Hand-over note after the customer visit

The customer fits out city and university libraries. They want a self-driving inventory robot. After closing time it drives along the shelves and reads the UHF tags in the books (920 to 925 MHz), so that staff know each morning what is missing or misplaced. They would take 50 a year, each set up for one library.

What they need:
- Four shelf levels read in one pass, spine middles 300 to 1,350 mm high. Levels lie 300 to 330 mm apart, but 350 to 450 mm between the second and third. It must go back to any level it missed. Tags read reliably within 250 mm.
- Room to carry 1 kg of further sensors at reading height.
- Aisles are 900 mm clear. At most 750 mm wide, and it must turn round on the spot there. At most 1,800 mm high, to pass under shelf ties.
- At most 90 kg, for gallery floors.
- Eight hours on a charge. It recharges itself at a dock, even from flat.
- At least 0.8 m/s between rooms, 1:12 ramps, 8 mm sills. There are open stairwells.
- It stops for people and carries on by itself. It has an emergency stop, and one person can roll it away without power.
- Children are near it by day: no finger may reach moving parts (slots under 4 mm, ISO 13857), and closing gaps must spare a hand (100 mm, ISO 13854).
- Their safety officer asks that a push of a fifth of its weight at 1.4 m does not topple it, after IEC 60950-1.
- A friendly face, lit while it works, and no cables outside.

We assemble, wire and test in house. Our usual suppliers do castings, machining, mouldings, circuit boards, sheet metal, rubber, extrusions, forming, printing, springs and coating.

**Design reasoning**

## What the aisle and the shelves demand

The aisle sets the plan. With antennas 100 mm from the spines, a robot 662 mm wide leaves 900 − 100 − 662 = 138 mm on its far side. To turn there, nothing may lie more than 450 mm from the turning centre.

I planned on 70 kg, and size wheels, springs and brakes for 80 kg (785 N). By rough densities the pieces already make about 81 kg without cables, so these sums must be done again once the robot is weighed. The load cases are:

- 1:12 ramp: 785 / 12 = 65 N along the floor.
- Foot of that ramp: castors 222 mm before and behind the drive wheels leave these hanging 222 / 12 / 2 = 9.3 mm.
- 8 mm sill: a 75 mm castor needs 0.785 of its load as push. The front pair carries about 178 N, so 140 N.

## Choosing how to reach four uneven levels

| Question | Option | Result |
|---|---|---|
| Antennas | Fixed column | At 191 mm each, camera included, 1,050 mm of shelf takes six antennas, and none can be set to a missed level |
| | One moving antenna | Four passes a bay |
| | Four on one lift | Cannot follow the wider middle gap |
| | **Two lifts, two antennas each** | Middle gap adjusts from 600 to 296 mm |
| Reading side | Both sides | 2 × 382 = 764 mm wide, over the limit |
| | **One side** | 662 mm; it turns and reads the other side on the way back |
| Drive | Wheels at the rear castor line | Front corner sweeps a 1,120 mm circle |
| | **Wheels in the middle, castors at the corners** | Pods sweep about 780 mm |

So the robot is a tower on a 560 × 600 mm base, with a slim mast on one flank.

## A base that keeps its tyres down

Six wheels on a rigid base would lift the driven ones at every ramp. Each hub motor therefore hangs on a milled carrier that slides ±12 mm on two 12 mm rods. The tyre stands 46 mm outside the rods. At 260 N that gives a couple of 260 × 46 / 51 = 235 N at the ends of a 51 mm guide. Plain bushes at a friction of 0.2 would lose 2 × 235 × 0.2 = 94 N, so I use linear ball bushes.

The mast makes its side heavy. With the wheel modules' own weight, springs of 2.3 mm wire press that tyre down with 260 N, and springs of 2 mm wire the other with 170 N. A steel bar over the far wheel helps to balance the mast.

| Axis | Needed | Available |
|---|---|---|
| Wheel, ramp | 65 × 0.085 / 2 = 2.8 N m | 5 N m rated, 6 N m brake |
| Both wheels, sill | 140 N | 2 × 0.6 × 170 = 204 N grip; 282 N at peak torque |
| Lift | about 3 kg with the extra sensors, 29 N | 63 N rated |

## A mast whose drives no finger may reach

The mast is an aluminium channel, 128 × 41 mm with its covers. One 15 mm rail serves both carriages, each on two ball blocks 315 mm apart. Each lift has a 40 W gearmotor with a brake. A 20-tooth pulley of 5 mm pitch moves the carriage 100 mm a turn: 0.125 × 10 × 0.85 = 1.06 N m, or 67 N at the belt, of which I count on 63 N.

Only a 1.9 mm steel blade leaves the mast to carry each pod, through a 3.8 mm slot. The pods' middles cover 252 to 1,482 mm, with two 15 mm gaps that the 70 mm patches bridge.

The carriages share the middle of the rail. A light barrier stops both at 304 mm of added travel, and rubber buffers meet at 308, with the pods still 101 mm apart.

## Seeing people, stairs and the mast's blind side

Two laser scanners look out of a slot round the base. The slot's neck hides both flanks from them. A line scanner in the mast's lower cap watches that side; the other has none, and is blind up to about 0.9 m from the robot's middle. A field controller brakes the robot and releases it 2 s after the field is clear.

Drop sensors meet the floor 128 mm ahead of the trailing castors. From 0.5 m/s at 1.47 m/s², braking takes 85 mm and reaction about 25 mm. Faster travel is forward only, while the depth camera sees clear floor.

## Pieces, materials and processes at 50 a year

| Pieces | Material | Process, and what it asks |
|---|---|---|
| Skirts, cowls, shells, cap | ABS, 3 mm | Thermoformed on one-sided tools: draft, round edges, openings routed |
| Visor, V insert | Polycarbonate | Formed, bonded behind the openings |
| Chassis pan | Steel, 4.76 mm | Laser, brake; rod seats reamed |
| Decks, trays, mast covers | Aluminium 5052 | Laser, brake |
| Tower frame | 30 × 30 aluminium profile | Sawn, tapped |
| Mast spine | Aluminium 6063 | Extruded: constant section, 74 m a year |
| Wheel carriers, mast bracket | Aluminium 6061 | Milled |
| Guide rods | 100Cr6 | Turned, hardened, ground |
| Carriage bars, pod arms | Steel | Laser; the arms bent |
| Pod covers and housings, clamps, chain arms, bosses | PA12 | Powder printed: no tools, free shapes |

The pod covers are plastic and painted without metallic pigment, since the antennas read through them.

Bought: hub motors, castors, rail, belts, lift motors, battery, reader, antennas, computer, drivers, safety units and sensors.

## Power and leads

The pack holds 25.6 V × 32 Ah = 819 Wh. At 80 W that is 10.2 hours. The dock's own voltage closes the charge relay, so a flat robot charges too.

Cables rise through a window in the laser deck, then through grommets in the upper deck and trays. The 1.8 mm antenna and camera leads reach each carriage in a 15 × 10 mm chain of 30 mm radius, and cross the slot in notches of the blades.

## Building and servicing it

1. Pan, castors, rods, then the wheel modules lowered onto the rods, with springs and seats.
2. Posts, laser deck, then the upper deck with the tower's posts.
3. Cross members, cowl, loaded trays, top plate, shells.
4. The mast, built on the bench, then bolted on; pods last.
5. Rear cowl, battery from the rear, skirts.

Four screws free the rear cowl and lay open fuses, contactor and controller. A door in the back opens onto the trays. The battery comes out once the rear skirt and the battery's gate are off.

## Check against the brief

| Target | Verdict |
|---|---|
| 50 a year | Met: no piece needs an injection mould |
| Four uneven levels, 300 to 1,350 mm | Met: 252 to 1,482 mm, middle gap 296 to 600 mm; pods 315 mm apart stand at most 7.5 mm off their levels |
| Tags within 250 mm, 920 to 925 MHz | Runs at 100 to 250 mm; read rate to be tested |
| 1 kg of further sensors | **Missed**: the lifts can carry it on each carriage, 29 of 63 N, but nothing holds it. A mount beside the pods, clear of mast and antennas, and a way for its lead through chain and slot are to be worked out |
| 750 mm wide, turn in 900 mm | Width met: 662 mm, or 326 + 382 = 708 mm with the feet that the push calls for. They widen the circle from 780 to 860 mm, which leaves at most 20 mm a side once it has steered to the aisle's middle: turning is to be tested |
| 1,800 mm high | Met: 1,630 mm |
| 90 kg | About 81 kg by rough densities, where 70 kg was planned. That leaves 9 kg for cables, further sensors, feet, apron, bumper and any larger pack, and uses up the 80 kg allowed for wheels, springs and brakes; to be weighed |
| Eight hours | 10.2 h with a new pack and 8.2 h at 80% capacity, where 27 Ah would fall to 6.9 h; to be tested. By their ratings, electronics and open wheel brakes alone take 44 + 22 + 2 + 10 = 78 W, before converter losses and driving, and 8 h at 80% capacity allows 82 W. The 80 W is to be measured, and a larger pack or thriftier units worked out, before the pack is ordered |
| Dock, also from flat | To be tested |
| 0.8 m/s | Met forward, while the camera sees clear floor: 1.87 turns a second × 0.534 m = 1.0 m/s |
| Ramp | Torque met: 2.8 of 5 N m. Travel 9.3 of 12 mm, which leaves 2.7 mm for tyre wear, where 10 mm would leave 0.7; to be tested |
| 8 mm sill | Castors: 140 of 204 N. The heavier tyre itself: 260 × 0.036 = 9.4 of 12 N m peak. To be tested on smooth floors |
| Stairwells | About 110 of 128 mm at 0.5 m/s; to be tested, above all after a reversal or a turn on the spot, when castors lead and leave as little as 128 − 50 = 78 mm: for 300 mm after either, twelve times the castors' trail, the controller keeps to 0.3 m/s, which takes 31 + 15 = 46 mm |
| Stops for people, carries on | Scanners to be tested. **Missed** on the flank away from the mast: a second line scanner must go there. **Missed** below their view: there is no contact bumper. How one goes round the skirt, clear of sonars and charging contacts, and how it stops the robot are to be worked out |
| Emergency stop | Fitted high on the back, and on top of the cap at the front, 1,486 mm up, since the back's is out of reach from there; to be tested |
| Rolled without power | A handle draws both brakes open by cable; about 20 N, to be tested. **Missed** on ramps: it latches, so a robot let go there rolls away. A handle at hand height that closes the brakes when let go, and also lifts the feet, is to be worked out |
| Fingers | Vents: met, the fan is over 200 mm from their 7 mm slots. Mast: 3.8 mm as drawn, but play in the covers' screw holes can open it to 3.8 + 2 × 0.2 = 4.2 mm, so the slot must be narrower or the covers located without play. **Missed** at the floor: fingers fit under the skirt, 40 mm up, and reach the wheels. A rubber apron must close that gap to under 4 mm and yield at sills and ramps; since openings for their beams would admit a finger, the drop sensors must move out into the skirt's corners, above it; to be tested |
| Hands | 101 mm as the buffers touch, which leaves 1 mm for their squash: they must be longer, as levels 350 mm apart allow; their squash is to be tested |
| Push of a fifth at 1.4 m | **Missed** |
| Lit face, no cables outside | Met: blue lamps behind a smoked visor |

On the missed push: the centre of gravity lies about 46 mm toward the mast and the castors stand 203 mm out. The robot topples at (203 − 46) / 1,400 = 11% of its weight, or 9% with the castors turned inward. Passing needs 280 mm, so castors 326 + 25 = 351 mm out. The base corner would then sweep about 970 mm, more than the aisle. I keep the aisle, so feet must drop to the floor whenever it stops. Set 326 mm out on both sides, clear of skirt and castors, and 280 mm to front and rear, they sweep 2 × √(326² + 280²) = 860 mm. The 280 mm holds no margin, and 1 kg of sensors at the pods moves the centre of gravity out by (382 − 46) / 82 = 4 mm, so the feet must stand further out, by a sum from the weighed robot. The push is then to be tested, as is that they land in time and spare toes. While it drives, the 9 to 11% remains: the safety officer must be asked whether the push counts then.

A second weak spot: the closing pods leave no room for a head. A lift therefore moves only while the flank scanner's field is clear, and trips at 50 N over the carriage's weight.

## Not yet fit to stand among children

The model that follows has no feet, apron, bumper, second line scanner or sensor mount; its drop sensors still sit under the pan, its mast's slot can open past 4 mm, its carriage buffers are too short, and its brake handle still latches, low on the skirt. All of these hold up its release.

design.py (build123d, millimetres) builds the pieces and their assembly, and ends with product, the parts list, where each made piece names the folder of its shop programs. Its other words: bodies: what moves as one, the first standing still; joins: how the copies of a body hold; joints: a tree, each at 0 in the pose drawn; stops: copies that meet at the end of a range; couples: gears, screws, belts and cables; rolls: how it runs on the floor; springs: their two ends; cables: drawn only; order: each copy with the way it comes from, and how far; show: about six seconds of the product at work; along: threaded on before the wire is fixed; yearly: how many are made in a year; spec: the ratings, loads, sizes and flows of such a product; drives: what moves each axis; tools: tool points with their payload. Part 1 of 5:

FILE: design.py
"""Library inventory robot: a tower on a differential base, with four RFID antennas on two belt lifts in a side mast."""

import math
from functools import cache

from build123d import *


UP, DOWN, RIGHT, LEFT, BACK, FRONT = (0, 0, 1), (0, 0, -1), (1, 0, 0), (-1, 0, 0), (0, 1, 0), (0, -1, 0)
BOTH = (-1, 1)
FROM_FLOOR = (Align.CENTER, Align.CENTER, Align.MIN)
FROM_TOP = (Align.CENTER, Align.CENTER, Align.MAX)

# Stock gauges and bars
THICK_PLATE, CAP_PLATE, FOOT_PLATE, PLATE, DECK, TRAY, SHEET, THIN, SKIN, FOIL = 9.53, 7.94, 6.35, 4.76, 3.42, 3.04, 1.9, 1.21, 0.61, 0.46
WALL, BOND, SEAM, BOARD, BOARD_R = 3, 0.2, 1, 1.6, 3
PITCH = {3: 0.5, 4: 0.7, 5: 0.8, 6: 1, 8: 1.25, 12: 1.75}
CLEAR = {3: 3.4, 4: 4.5, 5: 5.5, 6: 6.6, 8: 9}
CLINCH_HOLE, STANDOFF_HOLE, WASHER, M6_WASHER, NUT, LUG = 5.4, 4.2, 1, 1.6, 3.2, 0.8

# Base skirt
BASE_W, BASE_R = 560, 95
BASE_L = 600
SKIRT_Z, CREASE_Z, SKIRT_TOP, SLOT_TOP = 40, 210, 275, 311
SKIRT_DRAFT, BAND_DRAFT, SKIRT_EDGE = 1.5, 6, 8
NECK_W, NECK_L, NECK_R, NECK_DRAFT = 440, 400, 60, 5
SONAR_X, SONAR_Z, SONAR_D, SONAR_RIM, SONAR_L = (126, 166), 92, 20, 25, 18
DOCK_W, DOCK_H, DOCK_Z = 76, 42, 68
DOCK_LAMP, DOCK_EYE, DOCK_LAMP_UP, DOCK_EYE_DOWN, DOCK_SCREW_X = (50, 9), (50, 17), 11, 7, 32
LABEL_W, LABEL_H, LABEL_Z = 130, 54, 240
SCANNER_D, SCANNER_Y, SCANNER_Z, SCANNER_H, SCANNER_HOLES = 62, -246, 252, 56, 36
CONTACT_Z, CONTACT_BLOCK, CONTACT_STRIP, CONTACT_PITCH, CONTACT_SCREWS, CONTACT_GROOVE = 150, (130, 56, 8), (110, 14), 28, 90, 5.8
MAIN_SWITCH_X, BUTTON_HOLE, SERVICE_X, FLANK_SONAR_Y, FLANK_SONAR_Z = -100, 22.5, 156, 115, 75
RELEASE_RIM, RELEASE_L, RELEASE_SHAFT, RELEASE_WING, RELEASE_LUG, RELEASE_LUG_R, RELEASE_TURN = (40, 2), 60, 8, (48, 8, 10), 4, 16, 90

# Cowl and tower
COWL_W, COWL_L, COWL_R, COWL_CROWN, COWL_BLEND = 524, 560, 85, 3000, 5
COWL_SPLIT_Y, COWL_TAB_Y, COWL_TAB_ROOT, COWL_TAB_Z, COWL_TAB_BEND = 95, 135, 238, 348, 6
SEAM_Z, FLARE_Z, FLARE_R, RIM_Z = 585, 1409, 50, 1452
TOWER_W, TOWER_R, TOWER_CROWN, TOWER_DRAFT = 436, 120, 520, 1.2
TOWER_D = 420
CHEST = [(570, 211), (620, 207), (700, 206), (850, 210), (1000, 217), (1130, 220), (1220, 217), (1290, 211), (1310, 210)]
TOOL_RUN = 15
SIDE_W, SIDE_TOP, SIDE_R, SIDE_DRAFT, SIDE_STANDOFF = 160, 1382, 18, 4, 30
CAP_LIP, CAP_EDGE, CAP_DRAFT, CAP_STANDOFF, SPOT_FACE = 30, 14, 4, 60, (9.5, 0.6)
VISOR_W, VISOR_H, VISOR_Z, VISOR_R, PANE, PANE_LAP = 364, 70, 1354, (10, 26), 2, 10
VEE = [(18, 1103), (192, 1181), (114, 1181), (111, 1169), (0, 1122)]
VEE_R, VEE_THROAT_R = 2.5, 30
BADGE_D, BADGE_Z, BADGE_Y, BADGE_LONG, BADGE_FLANGE, BADGE_ROOM, BADGE_FACE = 100, 942, -217.5, 11, 5, 88, 3
BADGE_RIM, BADGE_EDGE, BADGE_SCREW_X, TRIANGLE, TRIANGLE_R = 120, 1.5, 55, 43, 4
DOT_Z, DOT_D, BOSS_W, BOSS_FLOOR = 560, 10, 24, 8
EYE_X, EYE_Z, EYE_STEP, EYE_DOTS = 67, 1368, (7.2, 6.2), 6
MASK_Y, MASK_FLAT, MASK_WING, MASK_Z, MASK_TAB, EYE_STANDOFF = -184, 120, (192, -134), (1298, 1408), 100, 6
EYE_BOARD, EYE_CORNERS, EYE_BOARD_Z = (236, 98), (200, 86), 1353
DOOR_W, DOOR_H, DOOR_Z, DOOR_R, DOOR_SCREW_Z, DOOR_LEDGE = 240, 390, 815, 20, (640, 990), (340, 20)
VENT, VENT_PITCH, VENT_ROWS, INLET_Z, OUTLET_Z = (140, 7), 16, 6, 730, 1150
STOP_Z, RESET_Z, FRONT_STOP_Y = 1335, 1270, -185

# Chassis
PAN_Z, PAN_W, PAN_L, PAN_STEP_Y, PAN_R, PAN_BEND, WHEEL_NOTCH = 42, 490, 516, 142, 20, 5, (213, 92)
PAN_TAB_Y, PAN_TAB_Z, COVER_TAB, MOUTH_Y, MOUTH_PLAY = 185, 135, 30, 131, 4
BATTERY_WINDOW, PAN_WINDOW, PAN_WINDOW_X, WINDOW_R = (140, 200), (45, 200), 122, 15
WHEEL_D, WHEEL_W, TRACK, AXLE_D, AXLE_FLAT, AXLE_BORE = 170, 45, 480, 16, 7, 10
CASTOR_X, CASTOR_Y, CASTOR_H, CASTOR_D, CASTOR_TRAIL, CASTOR_HOLES, CASTOR_PLATE = 203, 222, 100, 75, 25, 48, 3
ROD_X, ROD_Y, ROD_D, ROD_PLAY, ROD_THREAD, ROD_TAP, SPRING_TRAVEL = 194, 48, 12, 0.02, 50, 14, 12
SPIGOT_D, SPIGOT_L, ROD_FLATS, ROD_FLATS_L, ROD_WASHER = 9, 4, 10, 10, 3
CARRIER_W, CARRIER_L, CARRIER_H, SADDLE_L, SADDLE_THREAD, CLAMP_GAP, CAP_SCREW_Y = 34, 132, 51, 60, 15, 0.3, 16
BUSH_D, BUSH_FLANGE, BUSH_SQUARE, BUSH_PCD, BUSH_LAND, BUSH_THREAD = 21, 6, 32, 32, 1.9, 10  # LMK12LUU
BUFFER_D, BUFFER_H, SPRING_D, SPRING_H = 18, 3, 24, 70
# Wire, active coils, free length. The tyre under the mast presses with 260 N and the other with 170 N, 55% of the weight; the castors carry the rest.
# They stay down to 1.85 m/s2; rated torque gives 1.47 m/s2, which is also the driver's limit, and the brakes 1.76.
HEAVY_SPRING, LIGHT_SPRING = (2.3, 11, 114), (2, 10, 113)
# Flat bar over the far wheel, which sets weight against the mast's and so lets that tyre press harder.
WEIGHT, WEIGHT_X, WEIGHT_HOLES, WEIGHT_THREAD = (50.8, 260, 31.75), -238, 180, 16
SEAT_FLANGE, SEAT_RIM, SEAT_BORE = 4, 25, 12.2
POST_X, POST_Y, POST_D, LOWER_POST, UPPER_POST, POST_STUD, POST_THREAD = 190, 112, 19.05, 180, 80, 16, 18
BATTERY, BATTERY_X, BATTERY_Y, BATTERY_PLAY, STRAP_W, STRAP_FOOT, TRAY_LIP = (170, 240, 118), -25, -11, 1, 40, 24, 25
GATE, GATE_HOLES, GATE_SCREW_Y, PAD_SIZE, PAD, PAD_SQUEEZED = (150, 48), 110, 123, (40, 20), 5, 3.5
DECK_FRONT, DECK_BACK, DECK_NOSE, DECK_SIDE, DECK_FLANGE_Z, DECK_WINDOW = -276, 150, 180, 360, 264, (270, 190)
SKIRT_SCREW_Y, SKIRT_SCREW_Z = (92, 138), 252
HAT_TOP, HAT_FOOT, HAT_W = 72, 24, 52
# Each drop sensor looks past its castor's swing and out under a corner of the skirt, and meets the floor 128 mm ahead of the castor and 19 mm outside it.
DROP_X, DROP_Y, DROP_DOWN, DROP_AIM, DROP_TILT, DROP_SENSOR, DROP_FLANGE, DROP_HOLES = 134, 252, 20, 50, 55, (30, 18, 10), 3, 22
WEDGE_BACK, WEDGE_HOLES = 15, 10

# Tower frame
PROFILE, PROFILE_CORE, SLOT_MOUTH, SLOT_LIP, SLOT_WIDE, SLOT_FLOOR = 30, 6.8, 8.2, 2.2, 16.5, 6
FRAME_X, FRAME_Y, FRAME_H = 150, 105, 1105
MEMBER_PLATE, MEMBER_LUG, KEY_HOLE = (29, 16, 1.5), 2.5, 7
TRAY_Z, BRACE_Z, TRAY_SCREW_X = (575, 1030), (790, 1250), 112
TRAY_W, TRAY_L, TRAY_ARM, TAB_W, DOOR_TAB, TAB_OVER = 264, 300, 172, 46, 30, 12
SHELL_SCREW_Y, SHELL_SCREW_Z = 14, (615, 1070, 1350)
FACE_TAB_Y, FACE_TAB_W, FACE_TAB_Z, SPEAKER_AT, USB_HOLE = -186, 52, 1170, (-70, 1143), (16, 10)
CAMERA_Y, CAMERA_Z, CAMERA_TILT, CAMERA_KNEE, CAMERA_OVER, CAMERA_EYES = -187, 1128, 20, 32, 18, 18
TOP_PLATE, CAP_SCREWS_AT = (350, 330), (110, 140)
RISER_X, RISER_Y, RISER_D, GROMMET_BORE = 108, 45, 42, 36
POWER_BOARD, POWER_CORNERS, POWER_MIDDLE, POWER_STANDOFF, PLUG_PITCH, PLUG_ROW = (136, 140), (126, 130), 80, 16, 20, 60
FLOOR_WINDOW, FLOOR_WINDOW_Y = (230, 85), -140

# Mast and pods
MAST_X, MAST_T, MAST_Z, MAST_CAP, MAST_CHAMFER = 293, 41, (115, 1630), 20, 5
MAST_L = 128
SPINE_BACK, SPINE_FLANGE, SPINE_RIB = 6, 4, 8.5
MAST_SLOT, BRUSH, CAP_WALL = 3.8, (6, 1.5), 3  # under 4 mm, the slot lets no child's finger in (ISO 13857)
COVER_SEAM_Z, BACK_SEAM_Z, COVER_SCREW_END, COVER_SCREWS_N = (665, 945), 868, 25, (3, 2, 3)
BRACKET_Z, BRACKET_T, BRACKET_FLANGE, BRACKET_LIP = (420, 560), 37, 12, 4
POD_Z, POD_PITCH, POD_H, POD_T, POD_R, POD_EDGE, POD_WALL, POD_SKIRT = (252, 1167), 315, 145, 26, 18, 7, 2, 1.5
POD_L = 160
HUMP, HUMP_GAP, CAMERA_BOX, CAMERA_OUT = (100, 124, 20), 2, 44, 16
KNUCKLE_D, KNUCKLE_L, KNUCKLE_PITCH, KNUCKLE_OUT, RIM_SCREW_X, RIM_SCREW_PITCH = 19, 57, 60, 4, 72.5, 24
ARM_REACH, ARM_L, ARM_FOOT, ARM_NOTCH, ARM_SCREWS, ARM_LIFTED = 30, 95, (20, 52), (12, 15), 34, 2.7
POD_SCREWS, POD_SCREW_Z, POD_BOSS, PATCH, HUMP_SCREWS, FEED_AT = 36, -12, (14, 48, 14), (70, 70, 7), (72, 96), 22

# Lifts
LIFT, LANE_Y, MOTOR_Z, MOTOR_D, MOTOR_L, MOTOR_PILOT, MOTOR_PCD, MOTOR_HOLE = 300, 36.5, 502, 42, 145, 25, 35, 46
BOLT_Z, CABLE_HOLE_Z, CABLE_HOLE, SPACER_AF, SPACER_HOLE, SPACER_STUD, SPACER_THREAD = (434, 542), 460, 20, 15.875, 22, 9, 16
TEETH, BELT_PITCH, BELT_W, BELT_BACK, BELT_LINE, BELT_LENGTHS = 20, 5, 15, 1.7, 0.57, (1100, 1500)
PULLEY_W, PULLEY_RIM, PULLEY_OFF, SHAFT_D, KEY, KEY_SEAT, IDLER_L = 19, 35, 4, 8, (2, 14), 1.2, 19
RAIL, RAIL_HOLES, RAIL_PITCH, BLOCK, BLOCK_TOP, BLOCK_HOLES = (15, 12.5, 1280), 22, 60, (34, 40), 24, 26
BAR_W, BAR_END, BAR_NOTCH, BAR_LEAD_HOLE, BAR_LEAD_D = 38, 54, (21, 30), (-10, 250), 8
CLAMP_TEETH, CLAMP_ON, CLAMP_Y, CLAMP_SCREWS, CLAMP_PLAY, CLAMP_KEEPER = 7, 40, (9, 27), (13.2, 18), 0.3, 0.55
TENSIONER, TENSIONER_T, TENSIONER_SCREWS, TENSIONER_PLAY = (26, 84), DECK, (30, 58), 8
# The chain is 15 x 10 outside and 10 x 7 inside; its leads bend at 10 diameters or more.
CHAIN, CHAIN_R, CHAIN_Y, CHAIN_END, CHAIN_FLOOR, CHAIN_SCREWS, POD_LEAD = (15, 10), 30, -13, 22, 1.5, 11, 1.8
CHAIN_POST, CHAIN_POST_HOLES, CHAIN_ARM_DEEP = (14, 48), 36, 10
# The moving end link lies CHAIN_LAP deep in the bar's notch. CHAIN_SPARE of each leg stays straight at the ends of the stroke, for the run onto the buffers.
CHAIN_LAP, CHAIN_SPARE = 9, 8
CLIP, CLIP_Y, CLIP_LANE, CLIP_SEAT, CLIP_Z = (15, 20), 38.5, 49.5, 5, (570, 830, 1090)
FOOT_X, FOOT_W, FOOT_Z, FOOT_SCREW_X, FOOT_BOLT_Z, FOOT_BEND, FOOT_BOLT_HOLE = 224, 104, 256, 240, 270, 8, 8
BUMPER, BUMPER_SEAT, SENSOR, SENSOR_HOLES = (36, 20, 12), 5, (12, 30, 12), 20
# The magnet passes across a limit sensor's face, and switches it SENSOR_REACH before its middle.
SENSOR_REACH, MAGNET_UP = 4, 5
# Past each end of a stroke lie a limit sensor and then a buffer. The carriages' own buffers meet when their travels add up to SHARED, with the pods 101 mm apart (ISO 13854, hand).
LIMIT_OVER, STOP_OVER, SHARED = 3, 6, 308
STOP, STOP_HOLES, STOP_NOSE, STOP_Y, END_STOP_H, BAR_STOP_H = (20, 36), (15, 29), 8, 35, 20, 10
GAP_SWITCH, GAP_FORK, GAP_SLOT, GAP_X, GAP_SWITCH_HOLES = (7, 22, 8), (16, 13), (12, 5), 14, 12
FLAG_JOGGLE, FLAG_OVER = 6, 8


def sin(degrees):
    return math.sin(math.radians(degrees))


def cos(degrees):
    return math.cos(math.radians(degrees))


def tan(degrees):
    return math.tan(math.radians(degrees))


def at(x, y, z, way=UP, across=None):
    """A place whose own z points along way."""
    return Location(Plane((x, y, z), across or (RIGHT if abs(way[0]) < 0.9 else BACK), way))


def grid(dx, dy, z=0, way=UP):
    """Two or four places about the origin."""
    return [at(x, y, z, way) for x in sorted({-dx / 2, dx / 2}) for y in sorted({-dy / 2, dy / 2})]


def on(places, pattern):
    return [place * spot for place in places for spot in pattern]


def sunk(places, depth):
    return [place * Pos(0, 0, -depth) for place in places]


def skirt_face(size, z):
    """Half the skirt's width or length at a height."""
    return size / 2 - (min(z, CREASE_Z) - SKIRT_Z) * tan(SKIRT_DRAFT) - max(z - CREASE_Z, 0) * tan(BAND_DRAFT)


def on_skirt(x, z, end=-1):
    """A place on the front (-1) or rear (1) of the skirt; its own y points up."""
    lean = BAND_DRAFT if z > CREASE_Z else SKIRT_DRAFT
    return at(x, end * skirt_face(BASE_L, z), z, (0, end * cos(lean), sin(lean)), (-end, 0, 0))


def tower_side(y):
    return TOWER_W / 2 - abs(y) * tan(TOWER_DRAFT)


def cowl_side(z):
    return COWL_W / 2 - (z - SLOT_TOP) * tan(COWL_LEAN)


def on_sides(x, ys, z, lean):
    """Places on both sides of a cover that leans in; those in front come first."""
    return [at(side * x, end * y, z, (side * cos(lean), 0, sin(lean))) for end in BOTH for side in BOTH for y in ys]


# Heights and places that follow from the sizes
PAN_TOP, WING_TOP, AXLE_Z = PAN_Z + PLATE, CASTOR_H + PLATE, WHEEL_D / 2
LASER_DECK_Z = PAN_TOP + LOWER_POST
UPPER_DECK_Z = LASER_DECK_Z + DECK + UPPER_POST
FRAME_Z = UPPER_DECK_Z + PLATE
TOP_PLATE_Z = FRAME_Z + FRAME_H
TOP_Z = TOP_PLATE_Z + TRAY + CAP_STANDOFF + WALL
CARRIER_Z = PAN_TOP + BUFFER_H + SPRING_TRAVEL
SPRING_Z = CARRIER_Z + CARRIER_H + BUSH_FLANGE
SADDLE_Z = AXLE_Z + AXLE_FLAT - CLAMP_GAP
SEAT_SPIGOT = SPRING_H - SPRING_TRAVEL - BUFFER_H
BATTERY_Z, GATE_Y = PAN_TOP + SHEET, BATTERY_Y + BATTERY[1] / 2 + PAD_SQUEEZED
STRAP_Z = BATTERY_Z + BATTERY[2] + BATTERY_PLAY
COWL_LEAN = math.degrees(math.atan2(COWL_W / 2 - tower_side(SIDE_W / 2), SEAM_Z - SLOT_TOP))
COWL_WALL = WALL * cos(COWL_LEAN) / cos(12)
SHELL_SEAT_X = tower_side(SHELL_SCREW_Y - 4)
TAB_X = tower_side(TAB_W / 2) - WALL
DOOR_TAB_Y = TOWER_D / 2 - WALL - 0.22
SIDE_X = SHELL_SEAT_X + SIDE_STANDOFF + WALL
MAST_FLOOR, MAST_FACE = MAST_X + SPINE_BACK, MAST_X + MAST_T
SPINE_Z = (MAST_Z[0] + MAST_CAP, MAST_Z[1] - MAST_CAP)
SPINE_Y, SPINE_TIP = MAST_L / 2 - THIN, MAST_FACE - THIN
RIB_Y, RIB_X = SPINE_Y - SPINE_RIB / 2 - 0.3, SPINE_TIP - SPINE_RIB / 2
BRACKET_X, MAST_PLATE_X = MAST_X - BRACKET_T, FRAME_X + PROFILE / 2
SPACER_L = BRACKET_X - MAST_PLATE_X - THICK_PLATE
BAR_X = MAST_FLOOR + BLOCK_TOP
POD_X = BAR_X + PLATE + ARM_REACH
RAIL_Z = (POD_Z[0] + POD_Z[1] + POD_PITCH) / 2
PITCH_R = TEETH * BELT_PITCH / (2 * math.pi)
PULLEY_R = PITCH_R - BELT_LINE
PULLEY_X = MAST_FLOOR + PULLEY_OFF
BELT_SPANS = [(length - TEETH * BELT_PITCH) / 2 for length in BELT_LENGTHS]
COVER_SPANS = list(zip((SPINE_Z[0], *(z + SEAM / 2 for z in COVER_SEAM_Z)), (*(z - SEAM / 2 for z in COVER_SEAM_Z), SPINE_Z[1])))
CLAMP_L, BAR_TAIL, BAR_REACH = CLAMP_TEETH * BELT_PITCH, POD_PITCH / 2 + BAR_END, (POD_Z[1] - POD_Z[0] - SHARED) / 2
BACK_SPANS = [(BRACKET_Z[1] + BRACKET_LIP + SEAM, BACK_SEAM_Z - SEAM), (BACK_SEAM_Z + SEAM, SPINE_Z[1])]

HERE, ABOUT_FACE = Location(), Rot(0, 0, 180)
SIDES = [HERE, ABOUT_FACE]
CASTORS = grid(2 * CASTOR_X, 2 * CASTOR_Y)
RODS = on(SIDES, [Pos(ROD_X, way * ROD_Y, 0) for way in BOTH])
WHEELS = on(SIDES, [at(TRACK / 2, 0, AXLE_Z, RIGHT)])
POSTS = grid(2 * POST_X, 2 * POST_Y)
FRAME_POSTS = grid(2 * FRAME_X, 2 * FRAME_Y)
CROSS_MEMBERS = [at(PROFILE / 2 - FRAME_X, way * FRAME_Y, z - PROFILE / 2, RIGHT) for z in TRAY_Z for way in BOTH]
BRACES = [at(way * FRAME_X, PROFILE / 2 - FRAME_Y, z, BACK) for z in BRACE_Z for way in BOTH]
RISERS = [Pos(way * RISER_X, RISER_Y, 0) for way in BOTH]
SONARS = [on_skirt(way * x, SONAR_Z, end) for end in BOTH for way in BOTH for x in SONAR_X]
SONARS += [at(skirt_face(BASE_W, FLANK_SONAR_Z), end * FLANK_SONAR_Y, FLANK_SONAR_Z, (cos(SKIRT_DRAFT), 0, sin(SKIRT_DRAFT))) for end in BOTH]  # before and behind the mast
SKIRT_SONARS = [(1, 2, 3, 4, 9), (5, 6, 7, 8, 10)]
LABEL, CONTACTS = on_skirt(0, LABEL_Z), on_skirt(0, CONTACT_Z, 1)
DOCKS = [on_skirt(0, DOCK_Z, end) for end in BOTH]  # the front eye finds the dock
BATTERY_PLACE = Pos(BATTERY_X, BATTERY_Y, BATTERY_Z)
STRIPS = [Pos(0, way * CONTACT_PITCH / 2, CONTACT_BLOCK[2] - CONTACT_GROOVE) for way in BOTH]
MAIN_SWITCH = on_skirt(MAIN_SWITCH_X, CONTACT_Z, 1)
STOP_BUTTON, RESET_BUTTON = at(0, TOWER_D / 2, STOP_Z, BACK), at(0, TOWER_D / 2, RESET_Z, BACK)
FRONT_STOP = at(0, FRONT_STOP_Y, TOP_Z)  # on the cap, within reach from the front
BUTTONS = [MAIN_SWITCH, STOP_BUTTON, RESET_BUTTON]
RELEASE, CHARGE_SOCKET = (on_skirt(way * SERVICE_X, LABEL_Z, 1) for way in (1, -1))
RELEASE_KEY = Pos(0, -RELEASE_LUG_R, 0)
BADGE = at(0, BADGE_Y, BADGE_Z, FRONT)
LAMP_BOARD = BADGE * Pos(0, 0, -BADGE_LONG - BADGE_FLANGE - BOARD)
EYES = at(0, MASK_Y + EYE_STANDOFF + BOARD, EYE_BOARD_Z, FRONT)
EYE_LAMPS = [Pos(way * EYE_X + k * EYE_STEP[0], EYE_Z - EYE_BOARD_Z - abs(k) * EYE_STEP[1], BOARD) for way in BOTH for k in range(-EYE_DOTS, EYE_DOTS + 1)]
POWER = Pos(0, 0, UPPER_DECK_Z + POWER_STANDOFF)
POWER_PLUGS = [Pos((k - 2.5) * PLUG_PITCH, way * PLUG_ROW, BOARD) for way in (1, -1) for k in range(6)]
POWER_HOLES = grid(*POWER_CORNERS, BOARD) + grid(0, POWER_MIDDLE, BOARD)
EYE_HOLES = grid(*EYE_CORNERS) + grid(0, EYE_CORNERS[1])
EYE_PLUG, LAMP_PLUG = Pos(0, -30, 0), Pos(-30, 0, 0)
SCANNERS = on(SIDES, [Pos(0, SCANNER_Y, SCANNER_Z)])
# On the mast, a piece's own x runs to the rear, its y upward and its z toward the books.
MOTORS = [at(MAST_X, way * LANE_Y, MOTOR_Z, RIGHT) for way in BOTH]
PULLEYS = [at(PULLEY_X, way * LANE_Y, MOTOR_Z, RIGHT) for way in BOTH]
IDLERS = [place * Pos(0, span, 0) for place, span in zip(PULLEYS, BELT_SPANS)]
TENSIONERS = sunk(IDLERS, PULLEY_OFF)
CARRIAGES = [at(BAR_X, 0, z + POD_PITCH / 2, RIGHT) * turn for z, turn in zip(POD_Z, SIDES)]
PODS = [at(POD_X, 0, z + k * POD_PITCH, RIGHT) for z in POD_Z for k in (0, 1)]
CLAMP = Pos(0, POD_PITCH / 2 + CLAMP_ON, 0)
CLAMP_Z = [(place * CLAMP).position.Z for place in CARRIAGES]
LIMITS = [at(MAST_FLOOR, way * LANE_Y, z - way * travel, RIGHT) for way, z in zip(BOTH, CLAMP_Z) for travel in (-LIMIT_OVER - SENSOR_REACH, LIFT + LIMIT_OVER + SENSOR_REACH)]
END_STOPS = [at(MAST_FLOOR, way * STOP_Y, z - way * (LIFT + CLAMP_L / 2 + STOP_OVER), RIGHT) * turn for way, z, turn in zip(BOTH, CLAMP_Z, reversed(SIDES))]
BAR_STOP = at(0, BAR_REACH, 0, DOWN, LEFT)
GAP_NOSE = GAP_SWITCH[1] / 2 + GAP_FORK[0]
GAP_PLACE, FLAG_PLACE = (at(way * GAP_X, BAR_REACH - GAP_NOSE, 0, DOWN, LEFT) for way in BOTH)
BUMPERS = [at(MAST_FLOOR, 0, RAIL_Z + way * (RAIL[2] + BUMPER[1]) / 2, RIGHT) for way in BOTH]
MAST_CAPS = [at(0, 0, SPINE_Z[0], DOWN), at(0, 0, SPINE_Z[1])]
COVERS = [[at(0, 0, sum(span) / 2, way) for way in (UP, DOWN)] for span in COVER_SPANS]
SPACERS = [at(BRACKET_X, way * LANE_Y, z, RIGHT) for z in BOLT_Z for way in BOTH]
MAST_CABLE_HOLES = [at(MAST_FLOOR, way * LANE_Y, CABLE_HOLE_Z, RIGHT) for way in BOTH]
MOVING_END = at(CHAIN_Y + CHAIN[1] / 2, CHAIN_LAP - BAR_TAIL - CHAIN_END / 2, 0, LEFT, UP)
FIXED_END = at(CHAIN_Y + 2 * CHAIN_R - CHAIN[1] / 2, 0, BLOCK_TOP, RIGHT, UP)
CHAIN_POSTS = on(CARRIAGES, [Pos(0, MOVING_END.position.Y + LIFT / 2, -BLOCK_TOP)])
CHAIN_ENDS = on(CARRIAGES, [MOVING_END]) + on(CHAIN_POSTS, [FIXED_END])
CLIPS = [at(MAST_FLOOR, -CLIP_Y, z, RIGHT) * ABOUT_FACE for z in CLIP_Z]
SPINE_CAMERA = Pos(0, -POD_H / 2 - HUMP_GAP - CAMERA_BOX / 2, 0)

# Bought electronics: case size, screw pattern, screw, number of sockets, place, thickness of what it stands on
UNITS = {
    "Hub driver": ((150, 84, 32), (130, 56), 4, 6, Pos(0, -196, WING_TOP), PLATE),
    "Charge relay": ((70, 40, 30), (50, 0), 4, 5, Pos(105, 200, WING_TOP), PLATE),
    "Base controller": ((160, 70, 26), (150, 50), 4, 23, Pos(88, 158, FRAME_Z), PLATE),
    "Contactor": ((76, 44, 58), (66, 0), 4, 4, Pos(-108, 150, FRAME_Z), PLATE),
    "Main fuse": ((64, 28, 30), (54, 0), 4, 3, Pos(-32, 150, FRAME_Z), PLATE),
    "Lift driver": ((110, 60, 28), (100, 40), 4, 11, Pos(103, -35, FRAME_Z) * Rot(0, 0, 90), PLATE),
    "Computer": ((164, 124, 50), (154, 100), 4, 11, Pos(0, -25, TRAY_Z[0] + TRAY), TRAY),
    "Safety relay": ((130, 36, 60), (120, 0), 4, 6, Pos(0, 64, TRAY_Z[0] + TRAY), TRAY),
    "Field controller": ((130, 36, 40), (120, 0), 4, 8, Pos(0, 130, TRAY_Z[0] + TRAY), TRAY),
    "RFID reader": ((150, 100, 30), (140, 80), 4, 6, at(0, -38, TRAY_Z[1], DOWN, LEFT), TRAY),
    "Network switch": ((96, 56, 25), (86, 0), 4, 5, at(0, 52, TRAY_Z[1], DOWN, LEFT), TRAY),
    "Fan": ((60, 60, 25), (50, 50), 4, 0, at(-165, -20, TRAY_Z[1], DOWN, LEFT), TRAY),
    "Depth camera": ((44, 24, 23), (32, 0), 3, 0, at(0, CAMERA_Y, CAMERA_Z, (0, -cos(CAMERA_TILT), -sin(CAMERA_TILT))), TRAY),
    "Speaker": ((40, 40, 16), (32, 32), 3, 0, at(SPEAKER_AT[0], FACE_TAB_Y, SPEAKER_AT[1], FRONT), TRAY),
    "Flank scanner": ((44, 26, 16.5), (32, 0), 3, 0, at(MAST_FACE - 13, 0, MAST_Z[0] + CAP_WALL, UP, FRONT), CAP_WALL),
}
# These are screwed down by their flanges, from the side that the rear cowl or the door lays open.
DECK_UNITS, TRAY_UNITS = ("Base controller", "Contactor", "Main fuse", "Lift driver"), [("Computer", "Safety relay", "Field controller"), ("RFID reader", "Network switch", "Fan")]
FLANGED, UNIT_FLANGE, UNIT_EAR = DECK_UNITS + TRAY_UNITS[0] + TRAY_UNITS[1], 3, 10
SOCKET, SOCKET_PITCH, SOCKET_ROW, UNIT_THREAD = (9, 12, 8), 12.5, 15, 9
WEDGES = [Pos(x * DROP_X, y * DROP_Y, CASTOR_H) * Rot(0, 0, x * (90 + y * (90 - DROP_AIM))) for y in BOTH for x in BOTH]
DROP_SEAT = at(0, 0, -DROP_DOWN, (0, -sin(DROP_TILT), -cos(DROP_TILT)))
DROP_SENSORS = on(WEDGES, [DROP_SEAT])
AERIALS = [Pos(way * 140, 0, TOP_PLATE_Z + TRAY) for way in BOTH]


def under(*names):
    """The places behind these units' plates: of screws that come from there, or of clinch nuts."""
    return [UNITS[n][4] * spot for n in names for spot in grid(*UNITS[n][1], -UNITS[n][5], DOWN)]


def over(*names):
    """The screws that pass through these units' flanges."""
    return [UNITS[n][4] * spot for n in names for spot in grid(*UNITS[n][1], UNIT_FLANGE)]


def shell_screws(*levels):
    return [at(side * SHELL_SEAT_X, way * SHELL_SCREW_Y, SHELL_SCREW_Z[k], (side, 0, 0)) for k in levels for side in BOTH for way in BOTH]


def cover_screws(k):
    reach, count = (COVER_SPANS[k][1] - COVER_SPANS[k][0]) / 2 - COVER_SCREW_END, COVER_SCREWS_N[k]
    return [at(MAST_FACE, -RIB_Y, reach * (2 * n / (count - 1) - 1), RIGHT) for n in range(count)]


# Each screw's place is under its head, with z out of the work.
CASTOR_SCREWS = on(CASTORS, grid(CASTOR_HOLES, CASTOR_HOLES, CASTOR_H - CASTOR_PLATE, DOWN))
ROD_SEATS, ROD_HEAD_SCREWS = on(RODS, [at(0, 0, PAN_Z, DOWN)]), on(RODS, [at(0, 0, LASER_DECK_Z + DECK)])
BUSH_HOLES = grid(BUSH_PCD * cos(45), BUSH_PCD * cos(45), BUSH_LAND)
POST_FOOT_SCREWS, POST_HEAD_SCREWS = on(POSTS, [at(0, 0, PAN_Z, DOWN)]), on(POSTS, [at(0, 0, FRAME_Z)])
CAP_SCREWS = [at(ROD_X, way * CAP_SCREW_Y, AXLE_Z + AXLE_FLAT + CAP_PLATE) for way in BOTH]
STRAP_SCREWS = on([Pos(BATTERY_X, 0, 0)], grid(BATTERY[0] + 2 * SHEET + STRAP_FOOT + 8, STRAP_W / 2, BATTERY_Z + SHEET))
GATE_SCREWS = on([Pos(BATTERY_X, GATE_SCREW_Y, 0)], grid(GATE_HOLES, 0, BATTERY_Z + SHEET))
WEIGHT_PLACE = Pos(WEIGHT_X, 0, LASER_DECK_Z)
WEIGHT_TAPS, WEIGHT_SCREWS = grid(0, WEIGHT_HOLES), on([WEIGHT_PLACE], grid(0, WEIGHT_HOLES, DECK))
DROP_SCREWS, WEDGE_SCREWS = grid(DROP_HOLES, 0, DROP_FLANGE), on([Pos(0, WEDGE_BACK / 2, 0)], grid(WEDGE_HOLES, 0, PLATE))
SCANNER_SCREWS = on(SCANNERS, grid(SCANNER_HOLES, SCANNER_HOLES, -SHEET, DOWN))
HAT_SCREWS = on(on(SIDES, [Pos(0, SCANNER_Y, 0)]), grid(HAT_TOP + HAT_FOOT + 6, HAT_W - 20, LASER_DECK_Z + DECK + SHEET))
SKIRT_SCREWS = on_sides(skirt_face(BASE_W, SKIRT_SCREW_Z), SKIRT_SCREW_Y, SKIRT_SCREW_Z, BAND_DRAFT)
PAN_TAB_SCREWS = on_sides(skirt_face(BASE_W, PAN_TAB_Z), [PAN_TAB_Y], PAN_TAB_Z, SKIRT_DRAFT)
COWL_TAB_SCREWS = on_sides(cowl_side(COWL_TAB_Z), [COWL_TAB_Y], COWL_TAB_Z, COWL_LEAN)
FRAME_FOOT_SCREWS, FRAME_HEAD_SCREWS = on(FRAME_POSTS, [at(0, 0, UPPER_DECK_Z, DOWN)]), on(FRAME_POSTS, [at(0, 0, TOP_PLATE_Z + TRAY)])
MEMBER_SEAT = PROFILE / 2 - SLOT_LIP - MEMBER_PLATE[2]
MEMBER_SCREWS = [at(side * (FRAME_X - MEMBER_SEAT), way * FRAME_Y, z - PROFILE / 2, (side, 0, 0), UP) for z in TRAY_Z for way in BOTH for side in BOTH]
BRACE_SCREWS = [at(side * FRAME_X, way * (FRAME_Y - MEMBER_SEAT), z, (0, way, 0), UP) for z in BRACE_Z for side in BOTH for way in BOTH]
TRAY_SCREWS = [grid(2 * TRAY_SCREW_X, 2 * FRAME_Y, z + TRAY) for z in TRAY_Z]
COWL_SCREWS = [at(side * FRAME_X, way * (FRAME_Y + PROFILE / 2 + BOSS_FLOOR), DOT_Z, (0, way, 0), UP) for way in BOTH for side in BOTH]
MAST_PLATE_SCREWS = [at(MAST_PLATE_X + THICK_PLATE, way * FRAME_Y, z, RIGHT, UP) for way in BOTH for z in (BOLT_Z[0] + 4, BOLT_Z[1] - 14)]
POWER_SCREWS = on([POWER], POWER_HOLES)
MASK_SCREWS = [at(way * (MASK_TAB / 2 - 15), MASK_Y + 34, TOP_PLATE_Z + TRAY + THIN) for way in BOTH]
EYE_SCREWS = on(on([EYES], EYE_HOLES), [at(0, 0, 0, DOWN)])
LAMP_SCREWS = on([LAMP_BOARD], grid(2 * BADGE_SCREW_X, 0, 0, DOWN))
DOOR_SCREWS = [at(0, TOWER_D / 2, z, BACK) for z in DOOR_SCREW_Z]
TOP_SCREWS = grid(2 * CAP_SCREWS_AT[0], 2 * CAP_SCREWS_AT[1], TOP_Z - SPOT_FACE[1])
DOCK_SCREWS = on(DOCKS, grid(2 * DOCK_SCREW_X, 0, TRAY))
CONTACT_STUDS = on(STRIPS, grid(CONTACT_SCREWS, 0, PLATE))
AERIAL_SCREWS = on(AERIALS, grid(0, 40, -TRAY, DOWN))
MAST_BOLTS = [at(MAST_FLOOR, way * LANE_Y, z, RIGHT) for z in BOLT_Z for way in BOTH]
FOOT_SCREWS = [at(FOOT_SCREW_X, way * LANE_Y, FRAME_Z) for way in BOTH]
FOOT_BOLTS = [at(MAST_FLOOR, way * LANE_Y, FOOT_BOLT_Z, RIGHT) for way in BOTH]
MOTOR_HOLES = grid(MOTOR_PCD * cos(45), MOTOR_PCD * cos(45), SPINE_BACK)
RAIL_SEAT = 7.2
RAIL_HOLE_PLACES = [Pos(0, (k - (RAIL_HOLES - 1) / 2) * RAIL_PITCH, RAIL_SEAT) for k in range(RAIL_HOLES)]
RAIL_PLACE = at(MAST_FLOOR, 0, RAIL_Z, RIGHT)
BAR_PODS = [Pos(0, way * POD_PITCH / 2, 0) for way in BOTH]
BAR_SCREWS = on(BAR_PODS, grid(BLOCK_HOLES, 0, PLATE))
CLAMP_SCREW_PLACES = on([CLAMP * Pos(-CLAMP_SCREWS[0], 0, 0)], grid(0, CLAMP_SCREWS[1], PLATE))
TENSION_SCREWS = [Pos(0, y, TENSIONER_T + WASHER) for y in TENSIONER_SCREWS]
LIMIT_SCREWS = on(LIMITS, grid(0, SENSOR_HOLES, SENSOR[2]))
BUMPER_SCREWS, STOP_SCREWS = on(BUMPERS, [Pos(0, 0, BUMPER_SEAT)]), [Pos(0, -y, BUMPER_SEAT) for y in STOP_HOLES]
GAP_SCREWS, FLAG_SCREWS = grid(0, GAP_SWITCH_HOLES, GAP_SWITCH[2]), grid(0, GAP_SWITCH_HOLES, THIN)
CHAIN_ARM_SCREWS, CHAIN_END_SCREWS = on([ABOUT_FACE], CLAMP_SCREW_PLACES), grid(0, CHAIN_SCREWS, CHAIN_FLOOR)
CHAIN_POST_SCREWS = on([Pos(FIXED_END.position.X - CHAIN_POST[0] / 2, 0, 0)], grid(0, CHAIN_POST_HOLES, CLIP_SEAT))
COVER_SCREWS = [place for k, covers in enumerate(COVERS) for place in on(covers, cover_screws(k))]
END_SCREWS = [Pos(RIB_X, way * RIB_Y, 4) for way in BOTH]
ARM_SCREW_PLACES, HUMP_SCREW_PLACES = on([Pos(BLOCK_HOLES / 2, 0, 0)], grid(0, ARM_SCREWS, SHEET - ARM_REACH)), grid(*HUMP_SCREWS, SHEET)
POD_SCREW_PLACES = [at(SHEET / 2, way * POD_SCREWS / 2, POD_SCREW_Z, RIGHT) for way in BOTH]
RIM_SCREWS = [at(side * RIM_SCREW_X, (k - 1.5) * RIM_SCREW_PITCH, 0, DOWN) for side in BOTH for k in range(4)]
CAMERA_SEAT, CAMERA_HOLES = 4, 26
CAMERA_SCREWS = on([SPINE_CAMERA], grid(CAMERA_HOLES, 0, CAMERA_SEAT - BOARD, DOWN))


# ---------------------------------------------------------------- shared features


def block(x, y, z):
    """A box between three pairs of coordinates."""
    return Solid.make_box(abs(x[1] - x[0]), abs(y[1] - y[0]), abs(z[1] - z[0]), Plane((min(x), min(y), min(z))))


def drill(places, d, depth, above=0):
    with Locations(*sunk(places, -above)):
        Cylinder(d / 2, depth + above, align=FROM_TOP, mode=Mode.SUBTRACT)


def tap(places, d, depth):
    """Blind tapped holes, drilled three pitches deeper than the thread."""
    drill(places, d, depth)
    drill(places, core_size(d), depth + 3 * PITCH[d])


def core_size(d):
    return round(d - PITCH[d] + 0.001, 1)


def pegs(places, d, height):
    with Locations(*places):
        Cylinder(d / 2, height, align=FROM_FLOOR)


def bent(plane, corners, thick, radius):
    """The section of a bent strip whose middle line runs through corners."""
    line = [Vector(c) for c in corners]
    ways = [(b - a).normalized() for a, b in zip(line, line[1:])]
    normals = [Vector(-w.Y, w.X) for w in ways]
    mitres = [(a + b) / (1 + a.dot(b)) * thick / 2 for a, b in zip([normals[0], *normals], [*normals, normals[-1]])]
    with BuildSketch(plane) as section:
        Polygon(*(p - m for p, m in zip(line, mitres)), *reversed([p + m for p, m in zip(line, mitres)]), align=None)
        for p, m, a, b in zip(line[1:], mitres[1:], ways, ways[1:]):
            inward = m if a.cross(b).Z > 0 else -m
            fillet(section.vertices().sort_by_distance(p - inward)[0], radius + thick)
            fillet(section.vertices().sort_by_distance(p + inward)[0], radius)
    return section.sketch


def cover_tabs(screws, wall, z, root, radius):
    """Tabs that leave a plate at root and rise behind a cover, one to each of its screws; z is the plate's underside."""
    with BuildPart() as tabs:
        for place in sunk(screws, wall + PLATE / 2):
            middle, normal = place.position, Plane(place).z_dir
            line = [(middle.X + (middle.Z - height) * normal.Z / normal.X, height) for height in (z + PLATE / 2, middle.Z + TAB_OVER)]
            extrude(bent(Plane.XZ.offset(-middle.Y), [(math.copysign(root, middle.X), line[0][1]), *line], PLATE, radius), COVER_TAB / 2, both=True)
        fillet([e for e in tabs.edges() if e.length < 2 * PLATE and e.center().Z > middle.Z], 5)
    return tabs.part


def crowned(z, width, front, corner, crown, inset=0, draft=0):
    """A plan with crowned ends and round corners. With draft: only the front half, its sides leaning in."""
    side, front, crown = width / 2 - inset, front - inset, crown - inset
    with BuildSketch(Plane.XY.offset(z)) as plan:
        back = TOOL_RUN if draft else front
        Polygon(*((way * (side + y * tan(draft)), y) for way, y in ((-1, -front - 1), (1, -front - 1), (1, back + 1), (-1, back + 1))), align=None)
        for way in (1,) if draft else BOTH:
            with Locations((0, way * (crown - front))):
                Circle(crown, mode=Mode.INTERSECT)
        fillet([v for v in plan.vertices() if abs(v.Y) > 2 * TOOL_RUN], corner - inset)
    return plan.sketch


def vents(z):
    with BuildSketch(Plane.XZ) as slots:
        with Locations((0, z)), GridLocations(0, VENT_PITCH, 1, VENT_ROWS):
            SlotOverall(*VENT)
    return slots.sketch


# ---------------------------------------------------------------- covers: thermoformed ABS, painted gloss white


@cache
def skirt_body(inset):
    """The tub that both skirt halves are cut from, with the neck that closes the laser slot."""
    grow = TOOL_RUN * tan(SKIRT_DRAFT) - inset
    with BuildPart() as body:
        with BuildSketch(Plane.XY.offset(SKIRT_Z - TOOL_RUN)):
            RectangleRounded(BASE_W + 2 * grow, BASE_L + 2 * grow, BASE_R + grow)
        extrude(amount=CREASE_Z - SKIRT_Z + TOOL_RUN, taper=SKIRT_DRAFT)
        extrude(body.faces().sort_by(Axis.Z)[-1], SKIRT_TOP - CREASE_Z - inset, taper=BAND_DRAFT)
        fillet(body.faces().sort_by(Axis.Z)[-1].edges(), SKIRT_EDGE - inset)
        with BuildSketch(Plane.XY.offset(SKIRT_TOP - inset)):
            RectangleRounded(NECK_W - 2 * inset, NECK_L - 2 * inset, NECK_R - inset)
        extrude(amount=SLOT_TOP - SKIRT_TOP + TOOL_RUN, taper=NECK_DRAFT)
    return body.part


def skirt_half(end):
    with BuildPart() as half:
        add(skirt_body(0))
        add(skirt_body(WALL), mode=Mode.SUBTRACT)
        add(block((-BASE_W, BASE_W), (end * SEAM / 2, end * BASE_L), (SKIRT_Z, UPPER_DECK_Z - SEAM)), mode=Mode.INTERSECT)
        extrude(scanner_notch(end).moved(Pos(0, 0, SKIRT_TOP - 2 * WALL)), SLOT_TOP, mode=Mode.SUBTRACT)
    return half.part


def scanner_notch(end):
    with BuildSketch() as notch:
        SlotCenterPoint((0, -end * (SCANNER_Y + 40)), (0, -end * SCANNER_Y), SCANNER_D + 4)
    return notch.sketch


def dock_holes(dock):
    return [(on([dock], grid(2 * DOCK_SCREW_X, 0)), CLEAR[3]), (on([dock], [Pos(x, -DOCK_EYE_DOWN) for x in (-16, 0, 16)]), 12), ([dock * Pos(0, DOCK_LAMP_UP)], 8)]


FRONT_SKIRT_HOLES = [([SONARS[n - 1] for n in SKIRT_SONARS[0]], SONAR_D + 0.5), (SKIRT_SCREWS[:4] + PAN_TAB_SCREWS[:2], CLEAR[4]), *dock_holes(DOCKS[0])]
REAR_SKIRT_HOLES = [([SONARS[n - 1] for n in SKIRT_SONARS[1]], SONAR_D + 0.5), ([MAIN_SWITCH, RELEASE, CHARGE_SOCKET], BUTTON_HOLE), ([RELEASE * RELEASE_KEY], CLEAR[4]),
                    (SKIRT_SCREWS[4:] + PAN_TAB_SCREWS[2:] + on([CONTACTS], grid(CONTACT_SCREWS, CONTACT_PITCH)), CLEAR[4]), *dock_holes(DOCKS[1])]


def make_front_skirt():
    with BuildPart() as part:
        add(skirt_half(-1))
        for places, d in FRONT_SKIRT_HOLES:
            drill(places, d, 2 * WALL, 1)
    return part.part


def make_rear_skirt():
    with BuildPart() as part:
        add(skirt_half(1))
        for places, d in REAR_SKIRT_HOLES:
            drill(places, d, 2 * WALL, 1)
    return part.part


def pillar_plan(z, inset, root):
    """The section of a side pillar, from x = root outward."""
    half, reach = SIDE_W / 2 - inset, SIDE_X - inset
    with BuildSketch(Plane.XY.offset(z)) as plan:
        Polygon(*((x, way * (half + (TOWER_W / 2 - x) * tan(SIDE_DRAFT))) for x, way in ((root, -1), (reach, -1), (reach, 1), (root, 1))), align=None)
        fillet(plan.vertices().group_by(Axis.X)[-1], SIDE_R - inset)
    return plan.sketch


def cowl_plan(z, inset):
    share = (z - SLOT_TOP) / (SEAM_Z - SLOT_TOP)
    foot, head = (COWL_W, COWL_L / 2, COWL_R, 1 / COWL_CROWN), (2 * tower_side(SIDE_W / 2), TOWER_D / 2 + 0.5, TOWER_R, 1 / TOWER_CROWN)
    width, front, corner, curve = (a + (b - a) * share for a, b in zip(foot, head))
    return crowned(z, width, front, corner, 1 / curve, inset)


@cache
def cowl_body(inset):
    """The slope from the base's plan to the tower's, with the feet of the side pillars."""
    top = SEAM_Z + TOOL_RUN
    with BuildPart() as body:
        loft([cowl_plan(z, inset / cos(12)) for z in (SLOT_TOP - TOOL_RUN, top)], ruled=True)
        foot = extrude(pillar_plan(top, inset, FRAME_X), top - SLOT_TOP, DOWN, taper=-TOWER_DRAFT, mode=Mode.PRIVATE)
        add([foot, foot.moved(ABOUT_FACE)])
        fillet([e for e in body.edges() if e.geom_type == GeomType.BSPLINE and abs(e.center().Y) < SIDE_W / 2 + 5], COWL_BLEND + inset)
    return body.part


COWL_HOLES = [(sunk(MOTORS, BRACKET_T), MOTOR_HOLE), (SPACERS, SPACER_HOLE), (sunk(MAST_CABLE_HOLES, SPINE_BACK + BRACKET_T), CABLE_HOLE)]


def cowl_part(k):
    """What lies before (0) or behind (1) the seam."""
    with BuildPart() as part:
        add(cowl_body(0))
        add(cowl_body(WALL), mode=Mode.SUBTRACT)
        add(block((-BASE_W, BASE_W), (COWL_SPLIT_Y + BOTH[k] * SEAM / 2, BOTH[k] * BASE_L), (SLOT_TOP, SEAM_Z - SEAM / 2)), mode=Mode.INTERSECT)
        drill(COWL_SCREWS[2 * k:2 * k + 2], DOT_D, 0, 90)
        drill(COWL_TAB_SCREWS[2 * k:2 * k + 2], CLEAR[4], 2 * WALL, 1)
    return part.part


def make_cowl():
    """The mast's spacers and motors pass through it, so it stays on during service."""
    with BuildPart() as part:
        add(cowl_part(0))
        for places, d in COWL_HOLES:
            drill(places, d, 12)
    return part.part


def make_rear_cowl():
    """Four screws free it, and lay open the fuses, contactor, controller, power board and lift motors."""
    return cowl_part(1)

def cowl_boss(side):
    """Bonded behind a screw hole of the cowl; it reaches to a tower post."""
    with BuildPart() as part:
        with BuildSketch(Plane.XZ.offset(FRAME_Y + PROFILE / 2)):
            with Locations((side * FRAME_X, DOT_Z)):
                RectangleRounded(BOSS_W, BOSS_W, 4)
        extrude(amount=TOWER_D / 2)
        add(cowl_body(WALL + BOND), mode=Mode.INTERSECT)
        drill([COWL_SCREWS[side > 0]], DOT_D, 0, 90)
        drill([COWL_SCREWS[side > 0]], CLEAR[5], BOSS_FLOOR)
    return part.part


def make_left_boss():
    return cowl_boss(-1)


def make_right_boss():
    return cowl_boss(1)


def tower_plan(z, inset, front=TOWER_D / 2):
    return crowned(z, TOWER_W, front, TOWER_R, TOWER_CROWN, inset, TOWER_DRAFT)


@cache
def chest_body(inset):
    with BuildPart() as body:
        loft([tower_plan(z, inset, front) for z, front in CHEST])
    return body.part


@cache
def tower_body(inset, chest):
    """Half the tower, flared under the cap; the front half swells at the chest."""
    foot, brim = CHEST[-1 if chest else 0][0], FLARE_Z + FLARE_R + inset
    with BuildPart() as body:
        extrude(tower_plan(foot, inset), brim - foot)
        add(block((-BASE_W, BASE_W), (-BASE_L, TOOL_RUN + 1), (brim, brim + 10)))
        fillet([e for e in body.edges().filter_by_position(Axis.Z, brim, brim) if abs(e.center().X) < TOWER_W / 2 + 1 and -TOWER_D < e.center().Y < 0], FLARE_R + inset)
        add(block((-BASE_W, BASE_W), (-BASE_L, TOOL_RUN - 5), (foot, RIM_Z + 3.5)), mode=Mode.INTERSECT)
        if chest:
            add(chest_body(inset) & block((-BASE_W, BASE_W), (-BASE_L, TOOL_RUN - 5), (0, foot + 1)))
    return body.part


@cache
def tower_half(chest):
    with BuildPart() as half:
        add(tower_body(0, chest))
        add(tower_body(WALL, chest), mode=Mode.SUBTRACT)
        add(block((-BASE_W, BASE_W), (-BASE_L, -SEAM / 2), (SEAM_Z + SEAM / 2, RIM_Z)), mode=Mode.INTERSECT)
        drill(SHELL_HOLES, CLEAR[4], 2 * WALL, 1)
    return half.part


SHELL_HOLES = [place for place in shell_screws(0, 1, 2) if place.position.Y < 0]


def face_openings():
    """The visor's window, the V and the badge's hole."""
    with BuildSketch(Plane.XZ) as face:
        with Locations((0, VISOR_Z)):
            Rectangle(VISOR_W, VISOR_H)
        for row, radius in zip((-1, 0), VISOR_R):
            fillet(face.vertices().group_by(Axis.Y)[row], radius)
        Polygon(*VEE, *((-x, z) for x, z in reversed(VEE[:-1])), align=None)
        corners = face.vertices(Select.LAST)
        fillet(corners.sort_by_distance(VEE[-1])[0], VEE_THROAT_R)
        fillet([v for v in face.vertices() if any(abs(abs(v.X) - x) + abs(v.Y - z) < 0.01 for x, z in VEE[:-1])], VEE_R)
        with Locations((0, BADGE_Z)):
            Circle(BADGE_D / 2 + BOND)
    return face.sketch


def make_front_shell():
    with BuildPart() as part:
        add(tower_half(True))
        extrude(face_openings(), TOWER_D, mode=Mode.SUBTRACT)
    return part.part


def door_opening():
    with BuildSketch(Plane.XZ) as outline:
        with Locations((0, DOOR_Z)):
            RectangleRounded(DOOR_W, DOOR_H, DOOR_R)
    return outline.sketch


DOOR_ANGLE = math.degrees(math.asin((DOOR_W / 2 - SEAM) / TOWER_CROWN))
BUTTON_HOLES, DOOR_HOLES = on([ABOUT_FACE], BUTTONS[1:]), on([ABOUT_FACE], DOOR_SCREWS)


def make_rear_shell():
    with BuildPart() as part:
        add(tower_half(False))
        extrude(door_opening(), TOWER_D, mode=Mode.SUBTRACT)
        extrude(vents(OUTLET_Z), TOWER_D, mode=Mode.SUBTRACT)
        drill(BUTTON_HOLES, BUTTON_HOLE, 2 * WALL, 1)
    return part.part


def make_service_door():
    with BuildPart() as part:
        with BuildSketch(Plane.XY.offset(DOOR_Z)):
            with BuildLine():
                arcs = [CenterArc((0, TOWER_CROWN - TOWER_D / 2), r, -90 - DOOR_ANGLE, 2 * DOOR_ANGLE) for r in (TOWER_CROWN, TOWER_CROWN - WALL)]
                for end in (0, 1):
                    Line(arcs[0] @ end, arcs[1] @ end)
            make_face()
        extrude(amount=DOOR_H / 2 - SEAM, both=True)
        fillet([e for e in part.edges() if e.length < 2 * WALL], DOOR_R - SEAM)
        extrude(vents(INLET_Z), TOWER_D, mode=Mode.SUBTRACT)
        drill(DOOR_HOLES, CLEAR[4], 2 * WALL, 1)
    return part.part


LEDGE_ANGLE, LEDGE_R = math.degrees(math.asin(DOOR_W / 2 / TOWER_CROWN)), TOWER_CROWN - 2 * WALL - 0.25
LEDGES = [at(way * LEDGE_R * sin(LEDGE_ANGLE), TOWER_D / 2 - TOWER_CROWN + LEDGE_R * cos(LEDGE_ANGLE), DOOR_Z, (way * sin(LEDGE_ANGLE), cos(LEDGE_ANGLE), 0), UP) for way in BOTH]
